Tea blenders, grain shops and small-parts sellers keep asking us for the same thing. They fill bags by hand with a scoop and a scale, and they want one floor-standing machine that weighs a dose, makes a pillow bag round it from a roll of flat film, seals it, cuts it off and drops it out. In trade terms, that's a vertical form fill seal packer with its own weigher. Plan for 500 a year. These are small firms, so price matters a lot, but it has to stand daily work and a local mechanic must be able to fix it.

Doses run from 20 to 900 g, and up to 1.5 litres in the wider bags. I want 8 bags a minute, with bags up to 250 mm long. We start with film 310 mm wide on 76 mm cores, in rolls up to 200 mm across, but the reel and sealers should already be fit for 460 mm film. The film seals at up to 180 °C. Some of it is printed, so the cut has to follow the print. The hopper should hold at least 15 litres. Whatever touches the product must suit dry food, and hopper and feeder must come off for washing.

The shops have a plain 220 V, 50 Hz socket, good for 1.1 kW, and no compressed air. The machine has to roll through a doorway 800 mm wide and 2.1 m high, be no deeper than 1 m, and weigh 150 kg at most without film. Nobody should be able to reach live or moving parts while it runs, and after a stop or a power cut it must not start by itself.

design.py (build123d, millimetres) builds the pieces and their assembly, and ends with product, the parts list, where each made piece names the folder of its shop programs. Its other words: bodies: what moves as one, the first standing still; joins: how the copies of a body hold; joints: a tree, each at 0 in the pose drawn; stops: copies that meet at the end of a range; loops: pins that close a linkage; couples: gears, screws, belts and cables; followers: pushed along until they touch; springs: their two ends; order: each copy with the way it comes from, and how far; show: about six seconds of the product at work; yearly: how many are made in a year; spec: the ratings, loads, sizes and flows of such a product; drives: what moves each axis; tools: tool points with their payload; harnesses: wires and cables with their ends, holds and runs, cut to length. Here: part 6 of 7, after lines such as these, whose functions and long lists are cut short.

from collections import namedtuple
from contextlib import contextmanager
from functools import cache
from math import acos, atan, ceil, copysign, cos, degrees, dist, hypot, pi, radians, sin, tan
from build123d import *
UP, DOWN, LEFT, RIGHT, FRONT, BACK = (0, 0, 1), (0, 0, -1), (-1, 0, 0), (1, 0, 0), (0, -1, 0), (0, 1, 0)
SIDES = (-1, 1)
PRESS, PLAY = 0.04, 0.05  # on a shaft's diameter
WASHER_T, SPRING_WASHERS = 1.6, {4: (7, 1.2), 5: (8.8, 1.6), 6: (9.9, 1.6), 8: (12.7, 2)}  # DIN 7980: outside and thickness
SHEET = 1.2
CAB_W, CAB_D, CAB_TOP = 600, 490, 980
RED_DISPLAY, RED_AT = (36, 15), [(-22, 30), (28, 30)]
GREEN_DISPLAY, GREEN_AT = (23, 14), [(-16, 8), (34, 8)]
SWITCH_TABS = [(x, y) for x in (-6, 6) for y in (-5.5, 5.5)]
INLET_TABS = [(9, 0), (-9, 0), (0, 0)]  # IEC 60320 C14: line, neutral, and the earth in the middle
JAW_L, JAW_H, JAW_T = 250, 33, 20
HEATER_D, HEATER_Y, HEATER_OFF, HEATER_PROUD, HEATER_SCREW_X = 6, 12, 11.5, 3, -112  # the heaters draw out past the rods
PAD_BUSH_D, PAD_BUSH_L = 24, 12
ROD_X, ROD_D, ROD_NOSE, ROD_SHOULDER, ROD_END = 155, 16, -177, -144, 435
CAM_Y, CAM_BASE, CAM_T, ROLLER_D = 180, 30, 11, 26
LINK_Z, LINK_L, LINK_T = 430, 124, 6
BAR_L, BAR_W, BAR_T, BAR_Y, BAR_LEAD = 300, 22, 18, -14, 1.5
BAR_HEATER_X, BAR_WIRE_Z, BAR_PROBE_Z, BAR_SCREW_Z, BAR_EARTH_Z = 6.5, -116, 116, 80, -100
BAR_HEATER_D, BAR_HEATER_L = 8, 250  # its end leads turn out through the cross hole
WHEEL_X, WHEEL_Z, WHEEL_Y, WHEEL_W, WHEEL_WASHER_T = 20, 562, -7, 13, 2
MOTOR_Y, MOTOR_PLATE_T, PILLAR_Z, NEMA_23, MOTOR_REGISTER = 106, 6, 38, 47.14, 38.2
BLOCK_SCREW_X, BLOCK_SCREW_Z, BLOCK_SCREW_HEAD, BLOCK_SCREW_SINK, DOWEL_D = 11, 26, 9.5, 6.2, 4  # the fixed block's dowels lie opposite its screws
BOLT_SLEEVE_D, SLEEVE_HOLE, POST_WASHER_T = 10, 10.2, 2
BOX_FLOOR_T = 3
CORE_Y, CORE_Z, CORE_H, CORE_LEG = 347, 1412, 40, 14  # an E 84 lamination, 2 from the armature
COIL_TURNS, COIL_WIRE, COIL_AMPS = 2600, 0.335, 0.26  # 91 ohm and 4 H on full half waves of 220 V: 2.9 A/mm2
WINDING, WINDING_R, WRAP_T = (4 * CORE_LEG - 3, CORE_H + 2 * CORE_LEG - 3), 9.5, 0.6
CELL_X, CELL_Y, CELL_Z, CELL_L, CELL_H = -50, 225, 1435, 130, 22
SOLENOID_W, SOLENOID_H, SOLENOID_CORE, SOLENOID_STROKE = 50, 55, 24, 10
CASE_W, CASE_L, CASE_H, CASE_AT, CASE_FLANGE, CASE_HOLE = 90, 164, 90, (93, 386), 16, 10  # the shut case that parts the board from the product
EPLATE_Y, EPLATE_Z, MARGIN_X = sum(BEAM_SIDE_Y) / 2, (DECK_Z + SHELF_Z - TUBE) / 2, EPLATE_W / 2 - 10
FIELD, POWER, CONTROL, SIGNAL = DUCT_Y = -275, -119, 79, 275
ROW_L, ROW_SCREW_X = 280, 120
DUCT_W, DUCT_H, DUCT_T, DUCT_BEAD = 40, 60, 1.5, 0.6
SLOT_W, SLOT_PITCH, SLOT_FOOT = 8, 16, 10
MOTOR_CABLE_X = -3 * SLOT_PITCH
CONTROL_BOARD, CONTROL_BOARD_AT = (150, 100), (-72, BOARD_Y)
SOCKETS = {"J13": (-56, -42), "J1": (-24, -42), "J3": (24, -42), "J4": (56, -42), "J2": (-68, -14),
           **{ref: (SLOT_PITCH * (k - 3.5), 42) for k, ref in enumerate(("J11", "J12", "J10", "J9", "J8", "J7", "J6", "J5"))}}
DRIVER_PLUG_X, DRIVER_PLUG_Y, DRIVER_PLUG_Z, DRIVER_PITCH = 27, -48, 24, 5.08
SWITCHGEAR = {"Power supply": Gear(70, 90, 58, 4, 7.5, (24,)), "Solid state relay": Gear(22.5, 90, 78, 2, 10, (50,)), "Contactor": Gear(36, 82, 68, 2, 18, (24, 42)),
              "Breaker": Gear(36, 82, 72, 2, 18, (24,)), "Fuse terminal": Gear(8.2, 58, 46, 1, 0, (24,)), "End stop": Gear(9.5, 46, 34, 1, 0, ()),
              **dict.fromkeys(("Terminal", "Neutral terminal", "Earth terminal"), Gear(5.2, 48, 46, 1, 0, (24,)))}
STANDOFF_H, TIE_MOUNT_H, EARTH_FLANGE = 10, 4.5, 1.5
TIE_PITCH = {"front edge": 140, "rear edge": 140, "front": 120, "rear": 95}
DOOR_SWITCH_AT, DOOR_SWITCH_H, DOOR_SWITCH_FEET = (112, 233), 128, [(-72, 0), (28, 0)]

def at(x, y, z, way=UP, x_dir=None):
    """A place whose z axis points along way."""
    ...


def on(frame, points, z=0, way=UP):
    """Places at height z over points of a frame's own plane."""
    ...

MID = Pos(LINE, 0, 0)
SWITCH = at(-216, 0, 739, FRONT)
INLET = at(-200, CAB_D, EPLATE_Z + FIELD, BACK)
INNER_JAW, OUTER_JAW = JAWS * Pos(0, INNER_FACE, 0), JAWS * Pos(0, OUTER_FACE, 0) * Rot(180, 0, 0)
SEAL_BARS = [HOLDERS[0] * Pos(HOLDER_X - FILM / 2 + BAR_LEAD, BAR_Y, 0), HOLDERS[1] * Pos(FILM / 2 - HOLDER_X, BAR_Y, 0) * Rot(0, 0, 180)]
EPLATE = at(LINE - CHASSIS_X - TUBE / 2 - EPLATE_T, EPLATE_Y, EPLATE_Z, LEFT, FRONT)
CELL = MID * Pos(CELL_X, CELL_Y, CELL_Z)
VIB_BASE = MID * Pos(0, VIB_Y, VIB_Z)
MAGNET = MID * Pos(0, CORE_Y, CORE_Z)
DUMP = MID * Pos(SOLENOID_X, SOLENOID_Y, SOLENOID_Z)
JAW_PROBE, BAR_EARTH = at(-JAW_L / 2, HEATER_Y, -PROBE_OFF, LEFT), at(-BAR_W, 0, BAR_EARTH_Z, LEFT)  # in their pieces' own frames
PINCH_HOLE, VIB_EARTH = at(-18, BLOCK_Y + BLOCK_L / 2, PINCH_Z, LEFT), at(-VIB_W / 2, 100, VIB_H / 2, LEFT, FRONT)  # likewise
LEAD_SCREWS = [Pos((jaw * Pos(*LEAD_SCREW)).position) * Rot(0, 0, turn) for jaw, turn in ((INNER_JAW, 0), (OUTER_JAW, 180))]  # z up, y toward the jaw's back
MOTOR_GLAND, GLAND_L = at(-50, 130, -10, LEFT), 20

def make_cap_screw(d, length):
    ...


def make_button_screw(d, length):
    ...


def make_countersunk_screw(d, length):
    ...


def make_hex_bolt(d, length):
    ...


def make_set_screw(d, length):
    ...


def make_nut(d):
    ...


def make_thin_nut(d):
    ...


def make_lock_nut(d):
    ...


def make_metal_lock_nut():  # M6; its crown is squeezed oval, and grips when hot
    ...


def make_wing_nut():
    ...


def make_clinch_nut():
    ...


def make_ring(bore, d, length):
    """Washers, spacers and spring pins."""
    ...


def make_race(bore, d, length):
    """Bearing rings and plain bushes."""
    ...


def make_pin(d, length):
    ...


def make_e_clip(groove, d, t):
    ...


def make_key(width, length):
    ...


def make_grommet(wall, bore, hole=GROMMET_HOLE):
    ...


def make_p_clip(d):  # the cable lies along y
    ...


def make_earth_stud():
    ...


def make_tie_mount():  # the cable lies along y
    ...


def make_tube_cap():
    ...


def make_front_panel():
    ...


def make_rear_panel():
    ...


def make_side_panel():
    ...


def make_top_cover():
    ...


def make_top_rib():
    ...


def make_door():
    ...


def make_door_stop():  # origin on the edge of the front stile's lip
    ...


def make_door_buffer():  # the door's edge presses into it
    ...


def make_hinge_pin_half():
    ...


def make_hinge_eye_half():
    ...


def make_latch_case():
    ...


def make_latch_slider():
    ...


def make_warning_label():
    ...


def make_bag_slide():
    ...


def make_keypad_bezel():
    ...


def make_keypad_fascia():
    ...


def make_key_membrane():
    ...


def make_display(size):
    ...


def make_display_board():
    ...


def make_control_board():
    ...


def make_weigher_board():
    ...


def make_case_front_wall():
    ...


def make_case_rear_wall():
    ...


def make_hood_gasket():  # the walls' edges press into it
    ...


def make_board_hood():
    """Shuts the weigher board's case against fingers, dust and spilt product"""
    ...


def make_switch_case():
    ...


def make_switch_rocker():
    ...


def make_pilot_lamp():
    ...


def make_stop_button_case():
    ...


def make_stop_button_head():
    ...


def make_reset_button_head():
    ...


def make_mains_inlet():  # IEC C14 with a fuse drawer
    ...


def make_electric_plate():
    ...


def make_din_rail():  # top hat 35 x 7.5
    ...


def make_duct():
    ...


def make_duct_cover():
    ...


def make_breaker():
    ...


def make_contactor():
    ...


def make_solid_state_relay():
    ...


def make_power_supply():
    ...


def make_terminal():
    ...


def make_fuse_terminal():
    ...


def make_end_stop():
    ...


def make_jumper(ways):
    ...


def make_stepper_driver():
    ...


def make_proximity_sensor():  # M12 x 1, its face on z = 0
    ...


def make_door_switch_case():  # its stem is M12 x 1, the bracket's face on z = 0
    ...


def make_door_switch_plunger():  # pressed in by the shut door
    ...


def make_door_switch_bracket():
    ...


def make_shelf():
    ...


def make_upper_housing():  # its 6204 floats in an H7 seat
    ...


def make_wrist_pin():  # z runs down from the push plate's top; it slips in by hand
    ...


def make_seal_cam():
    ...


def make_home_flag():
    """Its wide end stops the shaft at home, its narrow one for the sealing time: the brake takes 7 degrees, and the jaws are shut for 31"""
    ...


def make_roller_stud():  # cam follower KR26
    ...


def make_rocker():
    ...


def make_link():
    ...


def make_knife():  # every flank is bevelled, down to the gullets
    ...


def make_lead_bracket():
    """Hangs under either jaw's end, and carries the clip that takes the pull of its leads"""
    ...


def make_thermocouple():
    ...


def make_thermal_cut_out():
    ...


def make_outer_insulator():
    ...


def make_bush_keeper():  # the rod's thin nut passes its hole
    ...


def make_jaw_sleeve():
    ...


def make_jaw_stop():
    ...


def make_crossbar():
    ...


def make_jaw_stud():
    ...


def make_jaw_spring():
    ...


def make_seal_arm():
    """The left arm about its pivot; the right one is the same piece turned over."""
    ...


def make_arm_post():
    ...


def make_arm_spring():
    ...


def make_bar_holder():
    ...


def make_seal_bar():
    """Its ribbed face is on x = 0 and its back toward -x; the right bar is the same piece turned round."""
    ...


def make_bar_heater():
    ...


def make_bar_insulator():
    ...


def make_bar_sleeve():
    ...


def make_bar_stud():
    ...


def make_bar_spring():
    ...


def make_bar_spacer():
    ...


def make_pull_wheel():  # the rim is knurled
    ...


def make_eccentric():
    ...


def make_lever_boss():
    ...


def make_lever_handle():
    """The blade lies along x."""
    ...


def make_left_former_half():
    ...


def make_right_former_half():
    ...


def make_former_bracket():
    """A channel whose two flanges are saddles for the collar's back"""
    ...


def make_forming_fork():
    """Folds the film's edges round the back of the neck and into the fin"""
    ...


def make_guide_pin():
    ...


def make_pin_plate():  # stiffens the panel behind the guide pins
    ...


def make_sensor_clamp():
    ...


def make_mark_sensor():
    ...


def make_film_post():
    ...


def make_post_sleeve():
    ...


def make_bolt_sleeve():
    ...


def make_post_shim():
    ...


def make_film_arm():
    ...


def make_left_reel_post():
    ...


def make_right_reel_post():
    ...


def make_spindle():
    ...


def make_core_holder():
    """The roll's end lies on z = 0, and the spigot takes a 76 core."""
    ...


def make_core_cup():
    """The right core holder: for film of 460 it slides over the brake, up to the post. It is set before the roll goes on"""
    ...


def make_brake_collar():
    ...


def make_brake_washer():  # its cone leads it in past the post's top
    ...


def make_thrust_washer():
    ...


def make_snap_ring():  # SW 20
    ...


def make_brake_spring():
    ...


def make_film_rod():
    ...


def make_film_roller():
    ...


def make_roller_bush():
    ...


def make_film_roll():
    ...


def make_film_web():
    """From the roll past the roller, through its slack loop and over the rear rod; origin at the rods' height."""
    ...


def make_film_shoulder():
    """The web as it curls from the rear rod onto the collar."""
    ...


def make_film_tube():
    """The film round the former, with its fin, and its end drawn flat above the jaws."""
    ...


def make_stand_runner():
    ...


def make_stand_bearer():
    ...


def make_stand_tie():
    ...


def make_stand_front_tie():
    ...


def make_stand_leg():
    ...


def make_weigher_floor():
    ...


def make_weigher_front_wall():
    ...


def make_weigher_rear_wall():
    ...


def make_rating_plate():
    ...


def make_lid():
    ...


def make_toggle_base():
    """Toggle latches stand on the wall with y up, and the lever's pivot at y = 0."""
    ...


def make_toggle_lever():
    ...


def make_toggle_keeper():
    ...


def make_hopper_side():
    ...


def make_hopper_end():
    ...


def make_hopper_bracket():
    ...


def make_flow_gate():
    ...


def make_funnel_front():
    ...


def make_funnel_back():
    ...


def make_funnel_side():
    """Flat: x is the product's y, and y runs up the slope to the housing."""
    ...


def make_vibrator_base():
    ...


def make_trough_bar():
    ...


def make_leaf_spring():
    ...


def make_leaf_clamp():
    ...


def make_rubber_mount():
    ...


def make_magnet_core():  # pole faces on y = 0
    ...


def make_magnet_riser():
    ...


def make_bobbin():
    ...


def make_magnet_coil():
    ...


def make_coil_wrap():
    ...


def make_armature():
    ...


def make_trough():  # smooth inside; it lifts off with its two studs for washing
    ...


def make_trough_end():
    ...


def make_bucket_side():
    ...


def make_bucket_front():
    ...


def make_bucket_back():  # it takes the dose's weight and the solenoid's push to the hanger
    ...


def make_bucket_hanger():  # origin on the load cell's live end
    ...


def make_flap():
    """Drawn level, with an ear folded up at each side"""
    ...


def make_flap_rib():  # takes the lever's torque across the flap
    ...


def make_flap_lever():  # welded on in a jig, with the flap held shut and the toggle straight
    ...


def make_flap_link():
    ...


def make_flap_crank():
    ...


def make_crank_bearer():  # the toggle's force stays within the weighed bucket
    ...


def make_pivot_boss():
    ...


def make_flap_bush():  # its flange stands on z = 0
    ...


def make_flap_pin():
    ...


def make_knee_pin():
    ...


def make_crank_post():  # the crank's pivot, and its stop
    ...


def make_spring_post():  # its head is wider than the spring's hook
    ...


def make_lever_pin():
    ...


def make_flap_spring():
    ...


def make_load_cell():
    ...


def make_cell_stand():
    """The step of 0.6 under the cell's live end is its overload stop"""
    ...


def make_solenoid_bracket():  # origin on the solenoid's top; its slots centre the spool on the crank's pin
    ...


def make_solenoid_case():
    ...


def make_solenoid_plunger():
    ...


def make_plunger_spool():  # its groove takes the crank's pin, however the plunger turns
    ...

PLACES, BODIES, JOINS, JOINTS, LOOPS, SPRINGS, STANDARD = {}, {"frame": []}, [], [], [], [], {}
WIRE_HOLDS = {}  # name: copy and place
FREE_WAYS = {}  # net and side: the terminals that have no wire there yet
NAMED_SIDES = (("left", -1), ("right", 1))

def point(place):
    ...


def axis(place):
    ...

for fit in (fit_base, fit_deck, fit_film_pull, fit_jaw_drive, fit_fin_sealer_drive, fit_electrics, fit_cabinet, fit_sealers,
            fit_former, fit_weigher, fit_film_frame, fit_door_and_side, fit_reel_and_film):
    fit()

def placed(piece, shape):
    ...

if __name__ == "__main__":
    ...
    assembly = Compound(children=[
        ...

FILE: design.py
        PLACES["Knife"][0] * make_knife(),  # Knife-1
        *placed("Lead bracket", make_lead_bracket()),  # Lead bracket
        PLACES["P clip 3"][0] * make_p_clip(3),  # P clip 3-1
        *placed("P clip 4", make_p_clip(4)),  # P clip 4
        PLACES["P clip 5"][0] * make_p_clip(5),  # P clip 5-1
        PLACES["Wrist pin"][0] * make_wrist_pin(),  # Wrist pin-1
        *placed("Rocker", make_rocker()),  # Rocker
        *placed("Link", make_link()),  # Link
        *placed("Bush 8", make_race(8, 10, LINK_T)),  # Bush 8
        PLACES["Upper housing"][0] * make_upper_housing(),  # Upper housing-1
        PLACES["Shelf"][0] * make_shelf(),  # Shelf-1
        *placed("Arm post", make_arm_post()),  # Arm post
        PLACES["Proximity sensor"][0] * make_proximity_sensor(),  # Proximity sensor-1
        *placed("Seal cam", make_seal_cam()),  # Seal cam
        *placed("Seal arm", make_seal_arm()),  # Seal arm
        *placed("Arm bush", make_race(12, 14, 15)),  # Arm bush
        *placed("Cam roller stud", make_roller_stud()),  # Cam roller stud
        *placed("Cam roller", make_ring(10.1, ROLLER_D, 11.4)),  # Cam roller
        PLACES["Home flag"][0] * make_home_flag(),  # Home flag-1
        PLACES["Flag pin"][0] * make_ring(1.8, 3 + PRESS, 8),  # Flag pin-1
        PLACES["Arm spring"][0] * make_arm_spring(),  # Arm spring-1
        PLACES["Electric plate"][0] * make_electric_plate(),  # Electric plate-1
        *placed("Standoff", make_ring(3, 4.2, STANDOFF_H)),  # Standoff
        PLACES["Control board"][0] * make_control_board(),  # Control board-1
        *placed("DIN rail", make_din_rail()),  # DIN rail
        *placed("Duct", make_duct()),  # Duct
        *placed("Duct cover", make_duct_cover()),  # Duct cover
        PLACES["Power supply"][0] * make_power_supply(),  # Power supply-1
        *placed("Solid state relay", make_solid_state_relay()),  # Solid state relay
        PLACES["Contactor"][0] * make_contactor(),  # Contactor-1
        PLACES["Breaker"][0] * make_breaker(),  # Breaker-1
        *placed("Terminal", make_terminal()),  # Terminal
        *placed("Neutral terminal", make_terminal()),  # Neutral terminal
        *placed("Earth terminal", make_terminal()),  # Earth terminal
        *placed("Fuse terminal", make_fuse_terminal()),  # Fuse terminal
        *placed("End stop", make_end_stop()),  # End stop
        *placed("Jumper 2", make_jumper(2)),  # Jumper 2
        *placed("Jumper 3", make_jumper(3)),  # Jumper 3
        PLACES["Jumper 4"][0] * make_jumper(4),  # Jumper 4-1
        PLACES["Jumper 6"][0] * make_jumper(6),  # Jumper 6-1
        PLACES["Stepper driver"][0] * make_stepper_driver(),  # Stepper driver-1
        PLACES["Door switch case"][0] * make_door_switch_case(),  # Door switch case-1
        PLACES["Door switch plunger"][0] * make_door_switch_plunger(),  # Door switch plunger-1
        PLACES["Door switch bracket"][0] * make_door_switch_bracket(),  # Door switch bracket-1
        *placed("Tie mount", make_tie_mount()),  # Tie mount
        *placed("Earth stud", make_earth_stud()),  # Earth stud
        PLACES["Front panel"][0] * make_front_panel(),  # Front panel-1
        PLACES["Door stop"][0] * make_door_stop(),  # Door stop-1
        PLACES["Door buffer"][0] * make_door_buffer(),  # Door buffer-1
        *placed("Keypad bezel", make_keypad_bezel()),  # Keypad bezel
        *placed("Board spacer", make_ring(3.2, 6, 3)),  # Board spacer
        *placed("Display board", make_display_board()),  # Display board
        *placed("Red display", make_display(RED_DISPLAY)),  # Red display
        *placed("Green display", make_display(GREEN_DISPLAY)),  # Green display
        *placed("Keypad fascia", make_keypad_fascia()),  # Keypad fascia
        *placed("Key membrane", make_key_membrane()),  # Key membrane
        PLACES["Switch case"][0] * make_switch_case(),  # Switch case-1
        PLACES["Switch rocker"][0] * make_switch_rocker(),  # Switch rocker-1
        PLACES["Pilot lamp"][0] * make_pilot_lamp(),  # Pilot lamp-1
        *placed("Lead grommet", make_grommet(SHEET, 6)),  # Lead grommet
        PLACES["Jaw grommet"][0] * make_grommet(SHEET, 8),  # Jaw grommet-1
        PLACES["Lever boss"][0] * make_lever_boss(),  # Lever boss-1
        PLACES["Lever handle"][0] * make_lever_handle(),  # Lever handle-1
        PLACES["Eccentric"][0] * make_eccentric(),  # Eccentric-1
        PLACES["Warning label"][0] * make_warning_label(),  # Warning label-1
        PLACES["Bag slide"][0] * make_bag_slide(),  # Bag slide-1
        PLACES["Pin plate"][0] * make_pin_plate(),  # Pin plate-1
        *placed("Guide pin", make_guide_pin()),  # Guide pin
        PLACES["Forming fork"][0] * make_forming_fork(),  # Forming fork-1
        PLACES["Sensor clamp"][0] * make_sensor_clamp(),  # Sensor clamp-1
        PLACES["Mark sensor"][0] * make_mark_sensor(),  # Mark sensor-1
        PLACES["Rear panel"][0] * make_rear_panel(),  # Rear panel-1
        PLACES["Mains inlet"][0] * make_mains_inlet(),  # Mains inlet-1
        PLACES["Top cover"][0] * make_top_cover(),  # Top cover-1
        *placed("Top rib", make_top_rib()),  # Top rib
        PLACES["Grommet"][0] * make_grommet(SHEET, 12),  # Grommet-1
        *placed("Stand runner", make_stand_runner()),  # Stand runner
        PLACES["Stand front tie"][0] * make_stand_front_tie(),  # Stand front tie-1
        *placed("Stand tie", make_stand_tie()),  # Stand tie
        *placed("Stand leg", make_stand_leg()),  # Stand leg
        *placed("Stand bearer", make_stand_bearer()),  # Stand bearer
        *placed("Tube cap", make_tube_cap()),  # Tube cap
        *placed("Wheel key", make_key(3, 10)),  # Wheel key
        *placed("Pull wheel", make_pull_wheel()),  # Pull wheel
        *placed("Wheel washer", make_ring(5.3, 15, WHEEL_WASHER_T)),  # Wheel washer
        *placed("Seal bar", make_seal_bar()),  # Seal bar
        *placed("Bar heater", make_bar_heater()),  # Bar heater
        *placed("Bar insulator", make_bar_insulator()),  # Bar insulator
        *placed("Bar sleeve", make_bar_sleeve()),  # Bar sleeve
        *placed("Bar stud", make_bar_stud()),  # Bar stud
        *placed("Thermocouple", make_thermocouple()),  # Thermocouple
        *placed("Thermal cut-out", make_thermal_cut_out()),  # Thermal cut-out
        *placed("Lead bush", make_ring(7, 12.1, 8)),  # Lead bush
        *placed("Bar spring", make_bar_spring()),  # Bar spring
        *placed("Bar holder", make_bar_holder()),  # Bar holder
        *placed("Bar spacer", make_bar_spacer()),  # Bar spacer
        PLACES["Outer insulator"][0] * make_outer_insulator(),  # Outer insulator-1
        *placed("Jaw bush", make_race(ROD_D + PLAY, PAD_BUSH_D, PAD_BUSH_L)),  # Jaw bush
        *placed("Bush keeper", make_bush_keeper()),  # Bush keeper
        *placed("Jaw sleeve", make_jaw_sleeve()),  # Jaw sleeve
        *placed("Jaw stop", make_jaw_stop()),  # Jaw stop
        *placed("Metal lock nut", make_metal_lock_nut()),  # Metal lock nut
        *placed("Jaw stud", make_jaw_stud()),  # Jaw stud
        *placed("Jaw spring", make_jaw_spring()),  # Jaw spring
        PLACES["Crossbar"][0] * make_crossbar(),  # Crossbar-1
        PLACES["Left former half"][0] * make_left_former_half(),  # Left former half-1
        PLACES["Right former half"][0] * make_right_former_half(),  # Right former half-1
        PLACES["Former bracket"][0] * make_former_bracket(),  # Former bracket-1
        PLACES["Weigher floor"][0] * make_weigher_floor(),  # Weigher floor-1
        PLACES["Weigher front wall"][0] * make_weigher_front_wall(),  # Weigher front wall-1
        PLACES["Weigher rear wall"][0] * make_weigher_rear_wall(),  # Weigher rear wall-1
        *placed("Toggle base", make_toggle_base()),  # Toggle base
        *placed("Toggle lever", make_toggle_lever()),  # Toggle lever
        PLACES["Rating plate"][0] * make_rating_plate(),  # Rating plate-1
        PLACES["Floor grommet"][0] * make_grommet(BOX_FLOOR_T, 12),  # Floor grommet-1
        PLACES["Weigher board"][0] * make_weigher_board(),  # Weigher board-1
        PLACES["Board hood"][0] * make_board_hood(),  # Board hood-1
        PLACES["Hood gasket"][0] * make_hood_gasket(),  # Hood gasket-1
        PLACES["Case front wall"][0] * make_case_front_wall(),  # Case front wall-1
        PLACES["Case rear wall"][0] * make_case_rear_wall(),  # Case rear wall-1
        *placed("Case grommet", make_grommet(SHEET, 4.5, CASE_HOLE)),  # Case grommet
        PLACES["Cell stand"][0] * make_cell_stand(),  # Cell stand-1
        PLACES["Load cell"][0] * make_load_cell(),  # Load cell-1
        PLACES["Bucket front"][0] * make_bucket_front(),  # Bucket front-1
        *placed("Bucket side", make_bucket_side()),  # Bucket side
        PLACES["Bucket back"][0] * make_bucket_back(),  # Bucket back-1
        PLACES["Bucket hanger"][0] * make_bucket_hanger(),  # Bucket hanger-1
        *placed("Spring post", make_spring_post()),  # Spring post
        PLACES["Flap"][0] * make_flap(),  # Flap-1
        PLACES["Flap rib"][0] * make_flap_rib(),  # Flap rib-1
        PLACES["Flap lever"][0] * make_flap_lever(),  # Flap lever-1
        PLACES["Flap link"][0] * make_flap_link(),  # Flap link-1
        PLACES["Flap crank"][0] * make_flap_crank(),  # Flap crank-1
        PLACES["Crank bearer"][0] * make_crank_bearer(),  # Crank bearer-1
        *placed("Crank post", make_crank_post()),  # Crank post
        *placed("Knee pin", make_knee_pin()),  # Knee pin
        *placed("Pivot boss", make_pivot_boss()),  # Pivot boss
        *placed("Flap bush", make_flap_bush()),  # Flap bush
        PLACES["Lever pin"][0] * make_lever_pin(),  # Lever pin-1
        PLACES["Flap pin"][0] * make_flap_pin(),  # Flap pin-1
        *placed("Flap spring", make_flap_spring()),  # Flap spring
        PLACES["Solenoid bracket"][0] * make_solenoid_bracket(),  # Solenoid bracket-1
        PLACES["Solenoid case"][0] * make_solenoid_case(),  # Solenoid case-1
        PLACES["Solenoid plunger"][0] * make_solenoid_plunger(),  # Solenoid plunger-1
        PLACES["Plunger spool"][0] * make_plunger_spool(),  # Plunger spool-1
        PLACES["Vibrator base"][0] * make_vibrator_base(),  # Vibrator base-1
        *placed("Rubber mount", make_rubber_mount()),  # Rubber mount
        PLACES["Magnet riser"][0] * make_magnet_riser(),  # Magnet riser-1
        PLACES["Magnet core"][0] * make_magnet_core(),  # Magnet core-1
        PLACES["Bobbin"][0] * make_bobbin(),  # Bobbin-1
        PLACES["Magnet coil"][0] * make_magnet_coil(),  # Magnet coil-1
        PLACES["Coil wrap"][0] * make_coil_wrap(),  # Coil wrap-1
        *placed("Leaf spring", make_leaf_spring()),  # Leaf spring
        *placed("Leaf clamp", make_leaf_clamp()),  # Leaf clamp
        PLACES["Trough bar"][0] * make_trough_bar(),  # Trough bar-1
        PLACES["Armature"][0] * make_armature(),  # Armature-1
        PLACES["Trough"][0] * make_trough(),  # Trough-1
        PLACES["Trough end"][0] * make_trough_end(),  # Trough end-1
        *placed("Trough stud", make_pin(5, 30)),  # Trough stud
        PLACES["Funnel back"][0] * make_funnel_back(),  # Funnel back-1
        *placed("Funnel side", make_funnel_side()),  # Funnel side
        PLACES["Funnel front"][0] * make_funnel_front(),  # Funnel front-1
        PLACES["Lid"][0] * make_lid(),  # Lid-1
        *placed("Toggle keeper", make_toggle_keeper()),  # Toggle keeper
        *placed("Hopper end", make_hopper_end()),  # Hopper end
        *placed("Hopper side", make_hopper_side()),  # Hopper side
        *placed("Weld stud", make_pin(5, 12)),  # Weld stud
        PLACES["Flow gate"][0] * make_flow_gate(),  # Flow gate-1
        *placed("Hopper bracket", make_hopper_bracket()),  # Hopper bracket
        *placed("Post shim", make_post_shim()),  # Post shim
        *placed("Film post", make_film_post()),  # Film post
        *placed("Post sleeve", make_post_sleeve()),  # Post sleeve
        *placed("Bolt sleeve", make_bolt_sleeve()),  # Bolt sleeve
        *placed("Post washer", make_ring(8.4, 24, POST_WASHER_T)),  # Post washer
        *placed("Film arm", make_film_arm()),  # Film arm
        PLACES["Left reel post"][0] * make_left_reel_post(),  # Left reel post-1
        PLACES["Right reel post"][0] * make_right_reel_post(),  # Right reel post-1
        *placed("Film rod", make_film_rod()),  # Film rod
        PLACES["Film roller"][0] * make_film_roller(),  # Film roller-1
        *placed("Roller bush", make_roller_bush()),  # Roller bush
        PLACES["Door"][0] * make_door(),  # Door-1
        *placed("Hinge pin half", make_hinge_pin_half()),  # Hinge pin half
        *placed("Hinge eye half", make_hinge_eye_half()),  # Hinge eye half
        *placed("Latch case", make_latch_case()),  # Latch case
        *placed("Latch slider", make_latch_slider()),  # Latch slider
        PLACES["Side panel"][0] * make_side_panel(),  # Side panel-1
        PLACES["Stop button case"][0] * make_stop_button_case(),  # Stop button case-1
        PLACES["Stop button head"][0] * make_stop_button_head(),  # Stop button head-1
        PLACES["Reset button case"][0] * make_stop_button_case(),  # Reset button case-1
        PLACES["Reset button head"][0] * make_reset_button_head(),  # Reset button head-1
        *placed("Stop button nut", make_ring(22, 29, 6)),  # Stop button nut
        PLACES["Spindle"][0] * make_spindle(),  # Spindle-1
        PLACES["Core holder"][0] * make_core_holder(),  # Core holder-1
        PLACES["Core cup"][0] * make_core_cup(),  # Core cup-1
        PLACES["Film roll"][0] * make_film_roll(),  # Film roll-1
        PLACES["Brake collar"][0] * make_brake_collar(),  # Brake collar-1
        PLACES["Brake spring"][0] * make_brake_spring(),  # Brake spring-1
        PLACES["Brake washer"][0] * make_brake_washer(),  # Brake washer-1
        PLACES["Snap ring"][0] * make_snap_ring(),  # Snap ring-1
        PLACES["Thrust washer"][0] * make_thrust_washer(),  # Thrust washer-1
        PLACES["Film web"][0] * make_film_web(),  # Film web-1
        PLACES["Film shoulder"][0] * make_film_shoulder(),  # Film shoulder-1
        PLACES["Film tube"][0] * make_film_tube(),  # Film tube-1
        *placed("Button screw M3x6", make_button_screw(3, 6)),  # Button screw M3x6
        *placed("Button screw M4x6", make_button_screw(4, 6)),  # Button screw M4x6
        *placed("Button screw M4x8", make_button_screw(4, 8)),  # Button screw M4x8
        *placed("Button screw M4x10", make_button_screw(4, 10)),  # Button screw M4x10
        *placed("Button screw M5x8", make_button_screw(5, 8)),  # Button screw M5x8
        *placed("Button screw M5x10", make_button_screw(5, 10)),  # Button screw M5x10
        *placed("Button screw M5x12", make_button_screw(5, 12)),  # Button screw M5x12
        *placed("Button screw M5x20", make_button_screw(5, 20)),  # Button screw M5x20
        *placed("Button screw M6x10", make_button_screw(6, 10)),  # Button screw M6x10
        *placed("Cap screw M3x20", make_cap_screw(3, 20)),  # Cap screw M3x20
        *placed("Cap screw M4x10", make_cap_screw(4, 10)),  # Cap screw M4x10
        *placed("Cap screw M4x80", make_cap_screw(4, 80)),  # Cap screw M4x80
        *placed("Cap screw M5x16", make_cap_screw(5, 16)),  # Cap screw M5x16
        *placed("Cap screw M5x20", make_cap_screw(5, 20)),  # Cap screw M5x20
        *placed("Cap screw M5x40", make_cap_screw(5, 40)),  # Cap screw M5x40
        *placed("Cap screw M5x70", make_cap_screw(5, 70)),  # Cap screw M5x70
        *placed("Cap screw M6x16", make_cap_screw(6, 16)),  # Cap screw M6x16
        *placed("Cap screw M6x20", make_cap_screw(6, 20)),  # Cap screw M6x20
        *placed("Cap screw M6x25", make_cap_screw(6, 25)),  # Cap screw M6x25
        *placed("Cap screw M6x30", make_cap_screw(6, 30)),  # Cap screw M6x30
        *placed("Clinch nut M4", make_clinch_nut()),  # Clinch nut M4
        *placed("Countersunk screw M3x16", make_countersunk_screw(3, 16)),  # Countersunk screw M3x16
        *placed("Countersunk screw M4x16", make_countersunk_screw(4, 16)),  # Countersunk screw M4x16
        *placed("Dowel 4x12", make_pin(DOWEL_D, 12)),  # Dowel 4x12
        *placed("E clip 4", make_e_clip(4, 9, 0.7)),  # E clip 4
        *placed("E clip 6", make_e_clip(6, 12, 0.7)),  # E clip 6
        *placed("E clip 9", make_e_clip(9, 18.5, 1.1)),  # E clip 9
        *placed("Hex bolt M4x8", make_hex_bolt(4, 8)),  # Hex bolt M4x8
        *placed("Hex bolt M5x16", make_hex_bolt(5, 16)),  # Hex bolt M5x16
        PLACES["Hex bolt M6x12"][0] * make_hex_bolt(6, 12),  # Hex bolt M6x12-1
        *placed("Hex bolt M6x16", make_hex_bolt(6, 16)),  # Hex bolt M6x16
        PLACES["Hex bolt M6x35"][0] * make_hex_bolt(6, 35),  # Hex bolt M6x35-1
        *placed("Hex bolt M6x40", make_hex_bolt(6, 40)),  # Hex bolt M6x40
        *placed("Hex bolt M8x35", make_hex_bolt(8, 35)),  # Hex bolt M8x35
        *placed("Hex bolt M8x45", make_hex_bolt(8, 45)),  # Hex bolt M8x45
        *placed("Lock nut M4", make_lock_nut(4)),  # Lock nut M4
        *placed("Lock nut M5", make_lock_nut(5)),  # Lock nut M5
        PLACES["Lock nut M6"][0] * make_lock_nut(6),  # Lock nut M6-1
        *placed("Lock nut M10", make_lock_nut(10)),  # Lock nut M10
        *placed("Nut M12", make_nut(12)),  # Nut M12
        *placed("Nut M3", make_nut(3)),  # Nut M3
        *placed("Nut M5", make_nut(5)),  # Nut M5
        *placed("Nut M6", make_nut(6)),  # Nut M6
        *placed("Nut M8", make_nut(8)),  # Nut M8
        *placed("Set screw M4x10", make_set_screw(4, 10)),  # Set screw M4x10
        *placed("Set screw M4x12", make_set_screw(4, 12)),  # Set screw M4x12
        *placed("Set screw M4x6", make_set_screw(4, 6)),  # Set screw M4x6
        PLACES["Set screw M4x8"][0] * make_set_screw(4, 8),  # Set screw M4x8-1
        *placed("Set screw M5x6", make_set_screw(5, 6)),  # Set screw M5x6
        *placed("Set screw M5x8", make_set_screw(5, 8)),  # Set screw M5x8
        *placed("Set screw M6x10", make_set_screw(6, 10)),  # Set screw M6x10
        *placed("Thin nut M10x1", make_thin_nut(10)),  # Thin nut M10x1
        *placed("Thin nut M12", make_thin_nut(12)),  # Thin nut M12
        *placed("Thin nut M12x1", make_thin_nut(12)),  # Thin nut M12x1
        PLACES["Thin nut M16x1.5"][0] * make_thin_nut(16),  # Thin nut M16x1.5-1
        PLACES["Nylon washer M5"][0] * make_ring(5.3, 10, 1),  # Nylon washer M5-1
        *placed("Washer M8", make_ring(8.4, 16, WASHER_T)),  # Washer M8
        *placed("Washer M6", make_ring(6.4, 12, WASHER_T)),  # Washer M6
        *placed("Washer M5", make_ring(5.3, 10, 1)),  # Washer M5
        *placed("Washer M16", make_ring(17, 30, 3)),  # Washer M16
        *placed("Spring washer 4", make_ring(4.1, *SPRING_WASHERS[4])),  # Spring washer 4
        *placed("Spring washer 5", make_ring(5.1, *SPRING_WASHERS[5])),  # Spring washer 5
        *placed("Spring washer 6", make_ring(6.1, *SPRING_WASHERS[6])),  # Spring washer 6
        *placed("Spring washer 8", make_ring(8.1, *SPRING_WASHERS[8])),  # Spring washer 8
        PLACES["Wing nut M5"][0] * make_wing_nut(),  # Wing nut M5-1
    ])


# ---------------------------------------------------------------- Electrics
# Mains, 220 V 50 Hz, 4.3 A: fused inlet and rocker switch; then the power supply and, through the 6 A breaker and the contactor, all other loads.
#   Jaw heaters 2 x 200 W: solid-state relay 1, fuse 1 and the inner jaw's cut-out; read by the outer jaw's thermocouple.
#   Bar heaters 2 x 150 W: solid-state relay 2, fuse 2 and the right bar's cut-out; read by the left bar's thermocouple.
#   Gearmotor 120 W, whose spring brake lifts while it is fed: solid-state relay 3 and fuse 3.
#   Vibrator coil, 0.26 A and 7 W at full feed: fuse, triac and rectifier on the weigher board, in its shut case.
#   Earth: inlet to the electric plate, and from the terminals to floor, front and rear panel, gearmotor, sealers and weigher;
#   straps from the rear panel to door, side panel and top cover, and from the weigher's floor to the vibrator.
# 24 V, 4.2 A, from the power supply to the control board: 1 A fuse for sensors, lamp and relays; 4 A fuse and a relay for the drives.
#   Stepper 2.8 A: its driver. Solenoid 40 W, only while the stepper rests: transistor on the weigher board.
#   Stop button and door switch lie in series with the coils of the contactor and of that relay: either cuts all heaters and drives.
#   A second relay holds these coils by its own contact: after a stop, an open door or a loss of mains, only the reset button brings them back.

L_WIRE, N_WIRE, LOAD_WIRE, EARTH = (f"0.75 mm2 {colour}" for colour in ("brown", "blue", "black", "green-yellow"))
Pole = namedtuple("Pole", "name node lead reach")  # an end or hold on the electric plate, the point to which its wires are led first, and their length to there
OVER_BOARD = 48  # where wires cross from the control board's plugs to a duct
EARTH_SPARE = 60  # the reach of an earth core's loop


def on_plate(x, y, z):
    return point(EPLATE * Pos(x, y, z))


def plate_point(place):
    return point(EPLATE.inverse() * place)


def place_of(copy):
    piece, _, k = copy.rpartition("-")
    return PLACES[piece][int(k) - 1]


def lead(copy, place, by="lead", pitch=2):
    return {"on": copy, "by": by, "at": point(place), "out": axis(place), "pitch": pitch}


def own_lead(copy, z, way=UP):
    """The wires that leave a copy along its axis."""
    return lead(copy, place_of(copy) * at(0, 0, z, way))


def tabs(copy, frame, places, z, width):
    return {**lead(copy, frame * at(0, 0, z, DOWN), f"spade {width}"), "pins": {str(k): point(tab) for k, tab in enumerate(on(frame, places, z), 1)}}


def ring(copy, place, d):
    return {"on": copy, "by": f"ring M{d}", "at": point(place), "out": axis(place * at(0, 0, 0, RIGHT)), "row": axis(place)}


def earth(name):
    copy, place = WIRE_HOLDS[name]
    return ring(copy, place * Pos(0, 0, EARTH_FLANGE), 5)


def plug(ref, board, **words):
    return {"board": board, "ref": ref, **words}


def grommet(copy, z=0):
    return {"by": copy, "at": point(place_of(copy) * Pos(0, 0, z)), "along": axis(place_of(copy))}


def p_clips(*names):
    return {name: {"by": WIRE_HOLDS[name][0], "at": point(WIRE_HOLDS[name][1]), "along": axis(WIRE_HOLDS[name][1])} for name in names}


def tie(copy, place):
    return {"tie": copy, "at": point(place), "along": axis(place)}


def ties(d, *names, beside=0):
    """Cable ties round a bundle d across, which may lie beside another on the same mounts."""
    return {name: tie(WIRE_HOLDS[name][0], WIRE_HOLDS[name][1] * at(beside, 0, TIE_MOUNT_H + d / 2, BACK)) for name in names}


def fork(place, way, **words):
    return {"at": place, "along": way, **words}


def ferrules(name, copy, mouth, pitch):
    return Pole(name, {**lead(copy, mouth, "ferrule", pitch), "row": BACK, "fitted_in_place": True}, plate_point(mouth * Pos(0, 0, 12)), 7)


def clamp(copy, side, *ways, tier=0):
    """Screw terminals above (side 1) or below a unit on the rail, their ways counted from the front."""
    gear = SWITCHGEAR[copy.rpartition("-")[0]]
    x = ((gear.ways + 1) / 2 - sum(ways) / len(ways)) * gear.pitch
    name = f"{copy} {'upper' if side > 0 else 'lower'} {'+'.join(map(str, ways))}"
    return ferrules(name, copy, place_of(copy) * at(x, side * gear.height / 2, gear.tiers[tier], (0, side, 0)), gear.pitch or gear.width)


def terminal(net, side=-1):
    """The next free way of a net: the plate's own wires come from above, the machine's from below."""
    return clamp(next(FREE_WAYS[net, side]), side, 1)


def driver(name, x):
    return ferrules(name, "Stepper driver-1", place_of("Stepper driver-1") * at(x, DRIVER_PLUG_Y, DRIVER_PLUG_Z, FRONT), DRIVER_PITCH)


def socket(name, ref, z=OVER_BOARD, **words):
    return Pole(name, plug(ref, "Control board-1", **words), (*(Vector(CONTROL_BOARD_AT) + Vector(*SOCKETS[ref], z)),), z - 24)


def stud(name):
    return Pole(name, earth(name), plate_point(WIRE_HOLDS[name][1] * Pos(22, 0, SLOT_FOOT + 4)), 17)


def duct_mouth(name, d, beside=0):
    """The tie in front of a duct, behind which a bundle fans out."""
    x, y, _ = plate_point(WIRE_HOLDS[name][1])
    return Pole(name, ties(d, name, beside=beside)[name], (ROW_L / 2, y + beside, SLOT_FOOT), x - ROW_L / 2)


def breakout(name, x, lane, z, way, **words):
    """Where a loom fans out, or a jacket ends, in the field duct."""
    place = EPLATE * at(x, FIELD + lane, z, way)
    return Pole(name, fork(point(place), axis(place), **words), plate_point(place * Pos(0, 0, 8)), 8)


def ducted(duct, lane, start, end, spare=0):
    """A run between two poles that enters and leaves a duct by its ends or the nearest slots; lane: its place across the duct;
    spare: how far in front of its last slot it turns back in a loop."""
    def way_in(x, y, z):
        if abs(y - duct) < DUCT_W / 2:
            return [(x, y, z)]
        slot = (2 * SLOT_PITCH * round(x / SLOT_PITCH) + x) / 3
        jog = [(slot, duct + copysign(DUCT_W / 2 + 4, y - duct), z)] if slot != x else []
        return [(x, y, z), *jog, (slot, duct + lane, z)]

    first, last = way_in(*start.lead), way_in(*end.lead)
    x, y, z = last[-1]
    loop = [(x + spare, y, z + rise) for rise in (copysign(SLOT_PITCH, first[-1][2] - z), 0) if spare]
    points = first + loop + last[::-1]
    length = start.reach + sum(map(dist, points, points[1:])) + end.reach - 4
    inside = dist(first[-1], last[-1]) + 2 * spare + sum(abs(copysign(DUCT_W / 2 - 4, way[0][1] - duct) - lane) for way in (first, last) if way[1:])
    via = [start.name, 5 * ceil(length / 5), *[on_plate(*each) for each in points], end.name]
    return {"via": via, **({"in": f"Duct-{DUCT_Y.index(duct) + 1}"} if inside > length / 2 else {"dressed": True})}


def harness(name, after, *parts):
    """Puts parts with ends, holds, runs, wires and cables together."""
    whole = {"ends": {}, "holds": {}, "runs": [], "wires": [], "cables": []}
    for part in parts:
        for key, more in part.items():
            whole[key] = whole[key] | more if isinstance(more, dict) else whole[key] + more
    return {"name": name, "after": after, **whole}


def nodes(*poles):
    ends = {pole.name: pole.node for pole in poles if pole.node.keys() & {"by", "board"}}
    return {"ends": ends, "holds": {pole.name: pole.node for pole in poles if pole.name not in ends}}


def in_duct(duct, lane, start, end, spare=0):
    return {**nodes(start, end), "runs": [ducted(duct, lane, start, end, spare)]}


def single_wires(duct, *rows):
    """Wires (net, pole, pole, size and colour, amps), each in a lane of its own."""
    return [{**in_duct(duct, 1.8 * (k - (len(rows) - 1) / 2), a, b), "wires": [[net, f"{a.name}.1", f"{b.name}.1", wire, amps]]} for k, (net, a, b, wire, amps) in enumerate(rows)]


def to_terminals(mouth, *rows, spare=0):
    """Wires (net, far pin, size and colour, amps) that fan out in the field duct, and go each to its terminal."""
    ways = [terminal(net) for net, *_ in rows]
    return [{**in_duct(FIELD, mouth.lead[1] - FIELD, mouth, way, spare), "wires": [[net, f"{way.name}.1", pin, wire, amps]]} for way, (net, pin, wire, amps) in zip(ways, rows)]


def bridge(way, net, wire):
    """From the breaker's upper terminal over to the contactor's."""
    a, b = clamp("Breaker-1", 1, way), clamp("Contactor-1", 1, way)
    x, y, z = (Vector(a.lead) + Vector(b.lead)) / 2
    return {**nodes(a, b), "runs": [[a.name, 70, on_plate(x, y + 15, z + 20 * (way - 1.5)), b.name]], "wires": [[net, f"{a.name}.1", f"{b.name}.1", wire, 4.3]]}


def from_plug(lane, start, end, size, amps, *cores):
    """Wires (pin, net, colour) from a plug of the control board through the control duct to a unit's terminals."""
    return {**in_duct(CONTROL, lane, start, end),
            "wires": [[net, f"{start.name}.{pin}", f"{end.name}.{k}", f"{size} {colour}", amps] for k, (pin, net, colour) in enumerate(cores, 1)]}


def cable(kind, start, end, *cores):
    """Cores (net, colour, amps) that take the same pin at both ends."""
    return {"kind": kind, "from": start, "to": end, "cores": [[net, str(k), str(k), colour, amps] for k, (net, colour, amps) in enumerate(cores, 1)]}


def power_cable(mouth, end, live, amps):
    """Three cores, whose jacket ends in the field duct; the earth core lies there in a loop, so that it lets go last."""
    cores = (live, "brown", amps), ("N", "blue", amps), ("PE", "green-yellow", 0)
    tails = [(net, f"{mouth.name}.{k}", f"0.75 mm2 {colour}", load) for k, (net, colour, load) in enumerate(cores, 1)]
    return [*to_terminals(mouth, *tails[:2]), *to_terminals(mouth, tails[2], spare=EARTH_SPARE), {"cables": [cable("3x0.75 cable", mouth.name, end, *cores)]}]


def sensor_cable(name):
    return cable("3x0.25 cable", f"{name} plug", name, ("+24V", "brown", 0.05), (name.upper(), "black", 0.01), ("0V", "blue", 0.05))


def display_cable(start, end):
    return cable("4x0.14 screened cable", start, end, ("+5V", "brown", 0.15), ("SDA", "white", 0), ("SCL", "black", 0), ("0V", "blue", 0.15))


def sealer_wires(name, heaters, amps, colour, mouth):
    """Two heaters behind one cut-out, each with its earth."""
    wire = f"0.5 mm2 silicone {colour}"
    return to_terminals(mouth, (f"{name}_L", "cut-out.1", wire, 2 * amps), (f"{name}_L2", "cut-out.2", wire, 2 * amps),
                        *[row for heater in heaters for row in ((f"{name}_L2", f"{heater}.1", wire, amps), ("N", f"{heater}.2", wire, amps),
                                                                ("PE", f"{heater} earth.1", "0.5 mm2 silicone green-yellow", 0))])


def probe_cable(name, ref, beside):
    """A thermocouple's own sheathed cable, from the plate's front edge through the signal duct."""
    edge = Pole("front edge 3", ties(3, "front edge 3", beside=beside)["front edge 3"], (MARGIN_X + beside, SIGNAL + beside, 24), 140)
    return {**in_duct(SIGNAL, beside, edge, socket("board", ref, 38, fitted_in_place=True, keyed="coding keys")),
            "cables": [{**cable("2x0.22 PTFE cable", "board", "probe", (f"{name}_K+", "green", 0), (f"{name}_K-", "white", 0)), "d": 2.5}]}


def along_ties(name, *numbers):
    """A run's way along a row of ties."""
    return [each for k in numbers for each in (TIE_PITCH[name], f"{name} {k}")][1:]


def sleeved(*via, cover="sleeve"):
    return {"via": list(via), "cover": cover}


SPARE_LOOP, SPARE_LOOP_R = at(CAB_W / 2 - 2.4, -36, 1036, LEFT), 60  # the mark sensor's spare cable, tied to the right film post
LEG_TIE_Z = {"low leg": 1100, "high leg": 1205}
JAW_LEADS, BAR_LEADS = at(-JAW_L / 2 - HEATER_PROUD, HEATER_Y, HEATER_OFF, LEFT), at(-BAR_HEATER_X, 0, BAR_L / 2 - BAR_HEATER_L, DOWN)
BAR_EXIT = [Pos(x, 0, BAR_WIRE_Z) for x in (6 - BAR_W, -BAR_W - 2)]  # through the lead bush
LOADS = (("JAW", 1.8), ("BAR", 1.4), ("MOTOR", 1))  # behind the three relays, with their amps
INLET_POLE = Pole("inlet", tabs("Mains inlet-1", INLET, INLET_TABS, -23, 4.8), plate_point(INLET * Pos(0, 0, -95)), 60)
HARNESSES = [
    harness("Power", "Stepper driver-1", bridge(1, "L2", L_WIRE), bridge(2, "N2", N_WIRE), *single_wires(
        POWER, ("L1", terminal("L1", 1), clamp("Breaker-1", -1, 1), L_WIRE, 4.3), ("N1", terminal("N1", 1), clamp("Breaker-1", -1, 2), N_WIRE, 4.3),
        ("L1", terminal("L1", 1), clamp("Power supply-1", -1, 1), L_WIRE, 0.6), ("N1", terminal("N1", 1), clamp("Power supply-1", -1, 4), N_WIRE, 0.6),
        ("L", terminal("L", 1), clamp("Contactor-1", -1, 1), L_WIRE, 4.3), ("N", terminal("N", 1), clamp("Contactor-1", -1, 2), N_WIRE, 4.3),
        *[(net, terminal(net, 1), clamp(f"Solid state relay-{k}", -1, way), wire, amps)
          for k, (name, amps) in enumerate(LOADS, 1) for way, net, wire in ((1, f"{name}_L", LOAD_WIRE), (2, "L", L_WIRE))])),
    harness("24 V", "Stepper driver-1",
            from_plug(0, socket("supply plug", "J1"), clamp("Power supply-1", 1, 2, 3), "0.75 mm2", 4, (2, "0V", "white"), (1, "24V_IN", "red")),
            from_plug(13, socket("drives plug", "J13"), driver("driver", -DRIVER_PLUG_X - 2 * DRIVER_PITCH), "0.75 mm2", 2, (1, "DRIVES", "red"), (3, "0V", "white"))),

    harness("Relays", "Stepper driver-1",
            from_plug(0, socket("board", "J3"), clamp("Contactor-1", 1, 1, 2, tier=1), "AWG22", 0.1, (7, "RUN", "orange"), (8, "0V", "white")),
            *[from_plug(-4 * k, socket("board", "J3"), clamp(f"Solid state relay-{k}", 1, 1, 2), "AWG22", 0.02, (7 - 2 * k, "+24V", "red"), (8 - 2 * k, name, "violet"))
              for k, (name, _) in enumerate(LOADS, 1)]),
    harness("Steps", "Stepper driver-1", from_plug(6, socket("board", "J4"), driver("driver", DRIVER_PLUG_X + 1.5 * DRIVER_PITCH), "AWG24", 0.02,
                                                   (1, "+5V", "red"), (2, "STEP", "grey"), (3, "DIR", "violet"))),
    harness("Door switch", "@door switch", {"cables": [cable("2x0.25 cable", "door plug", "door", ("STOP", "brown", 0.14), ("SAFE", "white", 0.14))]},
            in_duct(SIGNAL, -3, Pole("door", own_lead("Door switch case-1", -52, DOWN), (*DOOR_SWITCH_AT, 38), 28), socket("door plug", "J6"))),
    harness("Gearmotor", "@electric plate", *power_cable(breakout("jacket", MOTOR_CABLE_X, -14, 34, BACK, by="strip"), "motor", "MOTOR_L", 1), {
        "ends": {"motor": lead("Gearmotor case-1", place_of("Cable gland-1") * Pos(0, 0, -GLAND_L))},
        "holds": {"gland": grommet("Cable gland-1", GLAND_L - 5), **ties(6, "deck", "plate back")},
        "runs": [["motor", 35, "gland", 146, "deck", 150, "plate back", 145, on_plate(MOTOR_CABLE_X, FIELD - 58, 12), "jacket"]]}),
    harness("Stepper", "@front panel", in_duct(CONTROL, -6, duct_mouth("control duct", 4), driver("driver", DRIVER_PITCH - DRIVER_PLUG_X)), {
        "ends": {"motor": lead("Stepper case-1", MID * at(WHEEL_X - 28.5, MOTOR_Y + 49, WHEEL_Z, LEFT))},
        "holds": ties(4.4, "guard", "front low", "middle post"),
        "runs": [sleeved("motor", 98, "guard", 112, "front low", 102, "middle post", 80, "control duct")],
        "wires": [[net, f"driver.{k}", f"motor.{k}", f"AWG22 {colour}", 2.8] for k, (net, colour) in enumerate((("A+", "black"), ("A-", "orange"), ("B+", "red"), ("B-", "blue")), 1)]}),
    harness("Mains", "@rear panel", in_duct(FIELD, 0, INLET_POLE, duct_mouth("field duct", 10)),
            *to_terminals(breakout("jacket", ROW_L / 2 - 12, 4, SLOT_FOOT, LEFT, by="strip"), ("L1", "jacket.1", L_WIRE, 4.3), ("N1", "jacket.2", N_WIRE, 4.3)), {
        "ends": {"switch": tabs("Switch case-1", SWITCH, SWITCH_TABS, -23, 6.3), "main earth": earth("main earth")},
        "holds": ties(10, "front 1", "front 2", "front 3", "front 4"),
        "runs": [["jacket", 30, "field duct", 145, *along_ties("front", 1, 2, 3, 4), 145, [-240, 70, 715], "switch"], ["inlet", 110, "main earth"]],
        "cables": [cable("2x0.75 cable", "inlet", "switch", ("L0", "brown", 4.3), ("N0", "blue", 4.3)),
                   {"kind": "2x0.75 cable", "from": "switch", "to": "jacket", "cores": [["L1", "3", "1", "brown", 4.3], ["N1", "4", "2", "blue", 4.3]]}],
        "wires": [["PE", "inlet.3", "main earth.1", "1.5 mm2 green-yellow"]]}),
    harness("Earth", "@rear panel", *single_wires(FIELD, *[("PE", terminal("PE"), stud(f"{name} earth"), EARTH, 0) for name in ("rear", "floor")]),
            *to_terminals(duct_mouth("field duct", 3, -7), ("PE", "front.1", EARTH, 0)), {
        "ends": {"front": earth("front earth"), "plate": earth("plate earth"), "rail": clamp("Earth terminal-10", 1, 1).node},
        "runs": [["front", 120, "field duct"], ["plate", 55, "rail"]],
        "wires": [["PE", "plate.1", "rail.1", "1.5 mm2 green-yellow"]]}),
    harness("Jaws", "@crossbar", *sealer_wires("JAW", ("inner", "outer"), 0.9, "red", breakout("duct", ROW_L / 2 - 4, -8, 30, LEFT)),
            probe_cable("JAW", "J11", 5), {
        "ends": {"inner": lead("Jaw heater-1", INNER_JAW * JAW_LEADS), "outer": lead("Jaw heater-2", OUTER_JAW * JAW_LEADS),
                 **{f"{jaw} earth": ring(f"Cross jaw-{k + 1}", LEAD_SCREWS[k] * at(0, 0, JAW_H / 2, UP, (SIDES[k], 0, 0)), 4) for k, jaw in enumerate(("inner", "outer"))},
                 "cut-out": own_lead("Thermal cut-out-1", 8), "probe": own_lead("Thermocouple-2", 4)},
        "holds": {**p_clips("inner clip", "outer clip"), "panel": grommet("Jaw grommet-1"), **ties(8, "low post"), **ties(3, "front edge 1", "front edge 2", beside=5)},
        "runs": [sleeved("inner", 48, "inner clip"), sleeved("cut-out", 28, "inner clip"), ["inner earth", 56, [-79, -12, 424], "inner clip"],
                 sleeved("inner clip", 95, [-72, -30, 355], [-63, -20, 337], "panel"),
                 sleeved("outer", 27, "outer clip", cover="red sleeve"), ["outer earth", 56, [-79, -112, 424], "outer clip"],
                 sleeved("outer clip", 165, [-66, -72, 322], [-62, -25, 332], "panel", cover="red sleeve"),
                 sleeved("probe", 216, [-76, -124, 415], [-76, -124, 378], [-74, -70, 318], "panel", cover="white sleeve"),
                 sleeved("panel", 110, "low post", 125, "duct"), ["low post", 115, *along_ties("front edge", 1, 2, 3)]]}),
    harness("Seal bars", "@crossbar", *sealer_wires("BAR", ("left", "right"), 0.7, "white", breakout("duct", ROW_L / 2 - 4, 10, 24, LEFT)),
            probe_cable("BAR", "J12", 0), {
        "ends": {**{side: lead(f"Bar heater-{k}", bar * BAR_LEADS) for k, ((side, _), bar) in enumerate(zip(NAMED_SIDES, SEAL_BARS), 1)},
                 **{f"{side} earth": ring(f"Seal bar-{k}", bar * BAR_EARTH * Rot(0, 0, 90 - 55 * s), 4) for k, ((side, s), bar) in enumerate(zip(NAMED_SIDES, SEAL_BARS), 1)},
                 "cut-out": own_lead("Thermal cut-out-2", 8), "probe": own_lead("Thermocouple-1", 4)},
        "holds": {"left panel": grommet("Lead grommet-1"), "right panel": grommet("Lead grommet-2"), **ties(6, "inner right"),
                  **ties(7, "inner left", "high post", "front edge 1", "front edge 2"), **p_clips("left pad", "right pad")},
        "runs": [sleeved("left", 136, *[point(SEAL_BARS[0] * place) for place in BAR_EXIT], [5, -26, 614], [-20, -22, 645], "left panel", cover="white sleeve"),
                 ["left earth", 110, [10, -32, 618], [-20, -24, 645], "left panel"],
                 sleeved("probe", 130, [21, -18, 842], [22, -24, 800], "left pad", 170, [14, -30, 655], [-2, -32, 628], [-20, -26, 645], "left panel", cover="red sleeve"),
                 sleeved("right", 136, *[point(SEAL_BARS[1] * place) for place in BAR_EXIT], [119, -26, 614], [144, -22, 645], "right panel", cover="white sleeve"),
                 ["right earth", 110, [114, -32, 618], [144, -24, 645], "right panel"],
                 sleeved("cut-out", 135, [108, -18, 842], [103, -24, 800], "right pad", 205, [103, -26, 640], [124, -28, 612], [144, -26, 640], "right panel", cover="red sleeve"),
                 sleeved("left panel", 70, "inner left"), sleeved("right panel", 120, [125, 32, 678], "inner right", 140, "inner left"),
                 sleeved("inner left", 95, "high post", 150, *along_ties("front edge", 2, 1), 140, "duct"), ["high post", 75, "front edge 3"]]}),
    harness("Load cell", "@load cell", {
        "ends": {"cell": lead("Load cell-1", CELL * at(-CELL_L / 2, 0, CELL_H / 2, LEFT)), "board": plug("J5", "Weigher board-1", fitted_in_place=True)},
        "holds": {**ties(4.4, "cell stand", "stand end"), "case": grommet("Case grommet-1")},
        "runs": [["cell", 150, [-85, 240, 1425], "cell stand", 77, "stand end", 110, "case", 60, "board"]],
        "cables": [cable("4x0.14 screened cable", "board", "cell", ("E+", "red", 0.02), ("S+", "blue", 0), ("S-", "white", 0), ("0V", "black", 0.02))]}),
    harness("Weigher display", "@vibrator", {
        "ends": {"board": plug("J4", "Weigher board-1", fitted_in_place=True), "display": plug("J1", "Display board-2")},
        "holds": {"case": grommet("Case grommet-3")},
        "runs": [["board", 105, "case", 195, [82, 317, 1422], [115, 317, 1446], "display"]],
        "cables": [display_cable("board", "display")]}),
    harness("Solenoid", "@vibrator", {
        "ends": {"coil": lead("Solenoid case-1", DUMP * at(SOLENOID_W / 2, -12, -26, RIGHT)), "board": plug("J6", "Weigher board-1", fitted_in_place=True)},
        "holds": {"case": grommet("Case grommet-2")},
        "runs": [sleeved("coil", 65, "case", 55, "board")],
        "wires": [["+24V", "board.1", "coil.1", "AWG22 red", 1.7], ["FLAP", "board.2", "coil.2", "AWG22 black", 1.7]]}),
    harness("Vibrator", "@vibrator", {
        "ends": {"coil": lead("Magnet coil-1", MAGNET * at(8, 24, 1.5 - CORE_LEG - WRAP_T, DOWN)), "board": plug("J2", "Weigher board-1", fitted_in_place=True, keyed="coding keys"),
                 "base": ring("Vibrator base-1", VIB_BASE * VIB_EARTH, 4), "floor": earth("vibrator earth")},
        "holds": {"case": grommet("Case grommet-4")},
        "runs": [sleeved("coil", 50, "case", 65, "board"), ["base", 125, [0, 320, 1350], "floor"]],
        "wires": [["FEED", "board.1", "coil.1", "0.5 mm2 silicone brown", COIL_AMPS], ["N", "board.2", "coil.2", "0.5 mm2 silicone blue", COIL_AMPS],
                  ["PE", "base.1", "floor.1", "1.5 mm2 flex green-yellow"]]}),
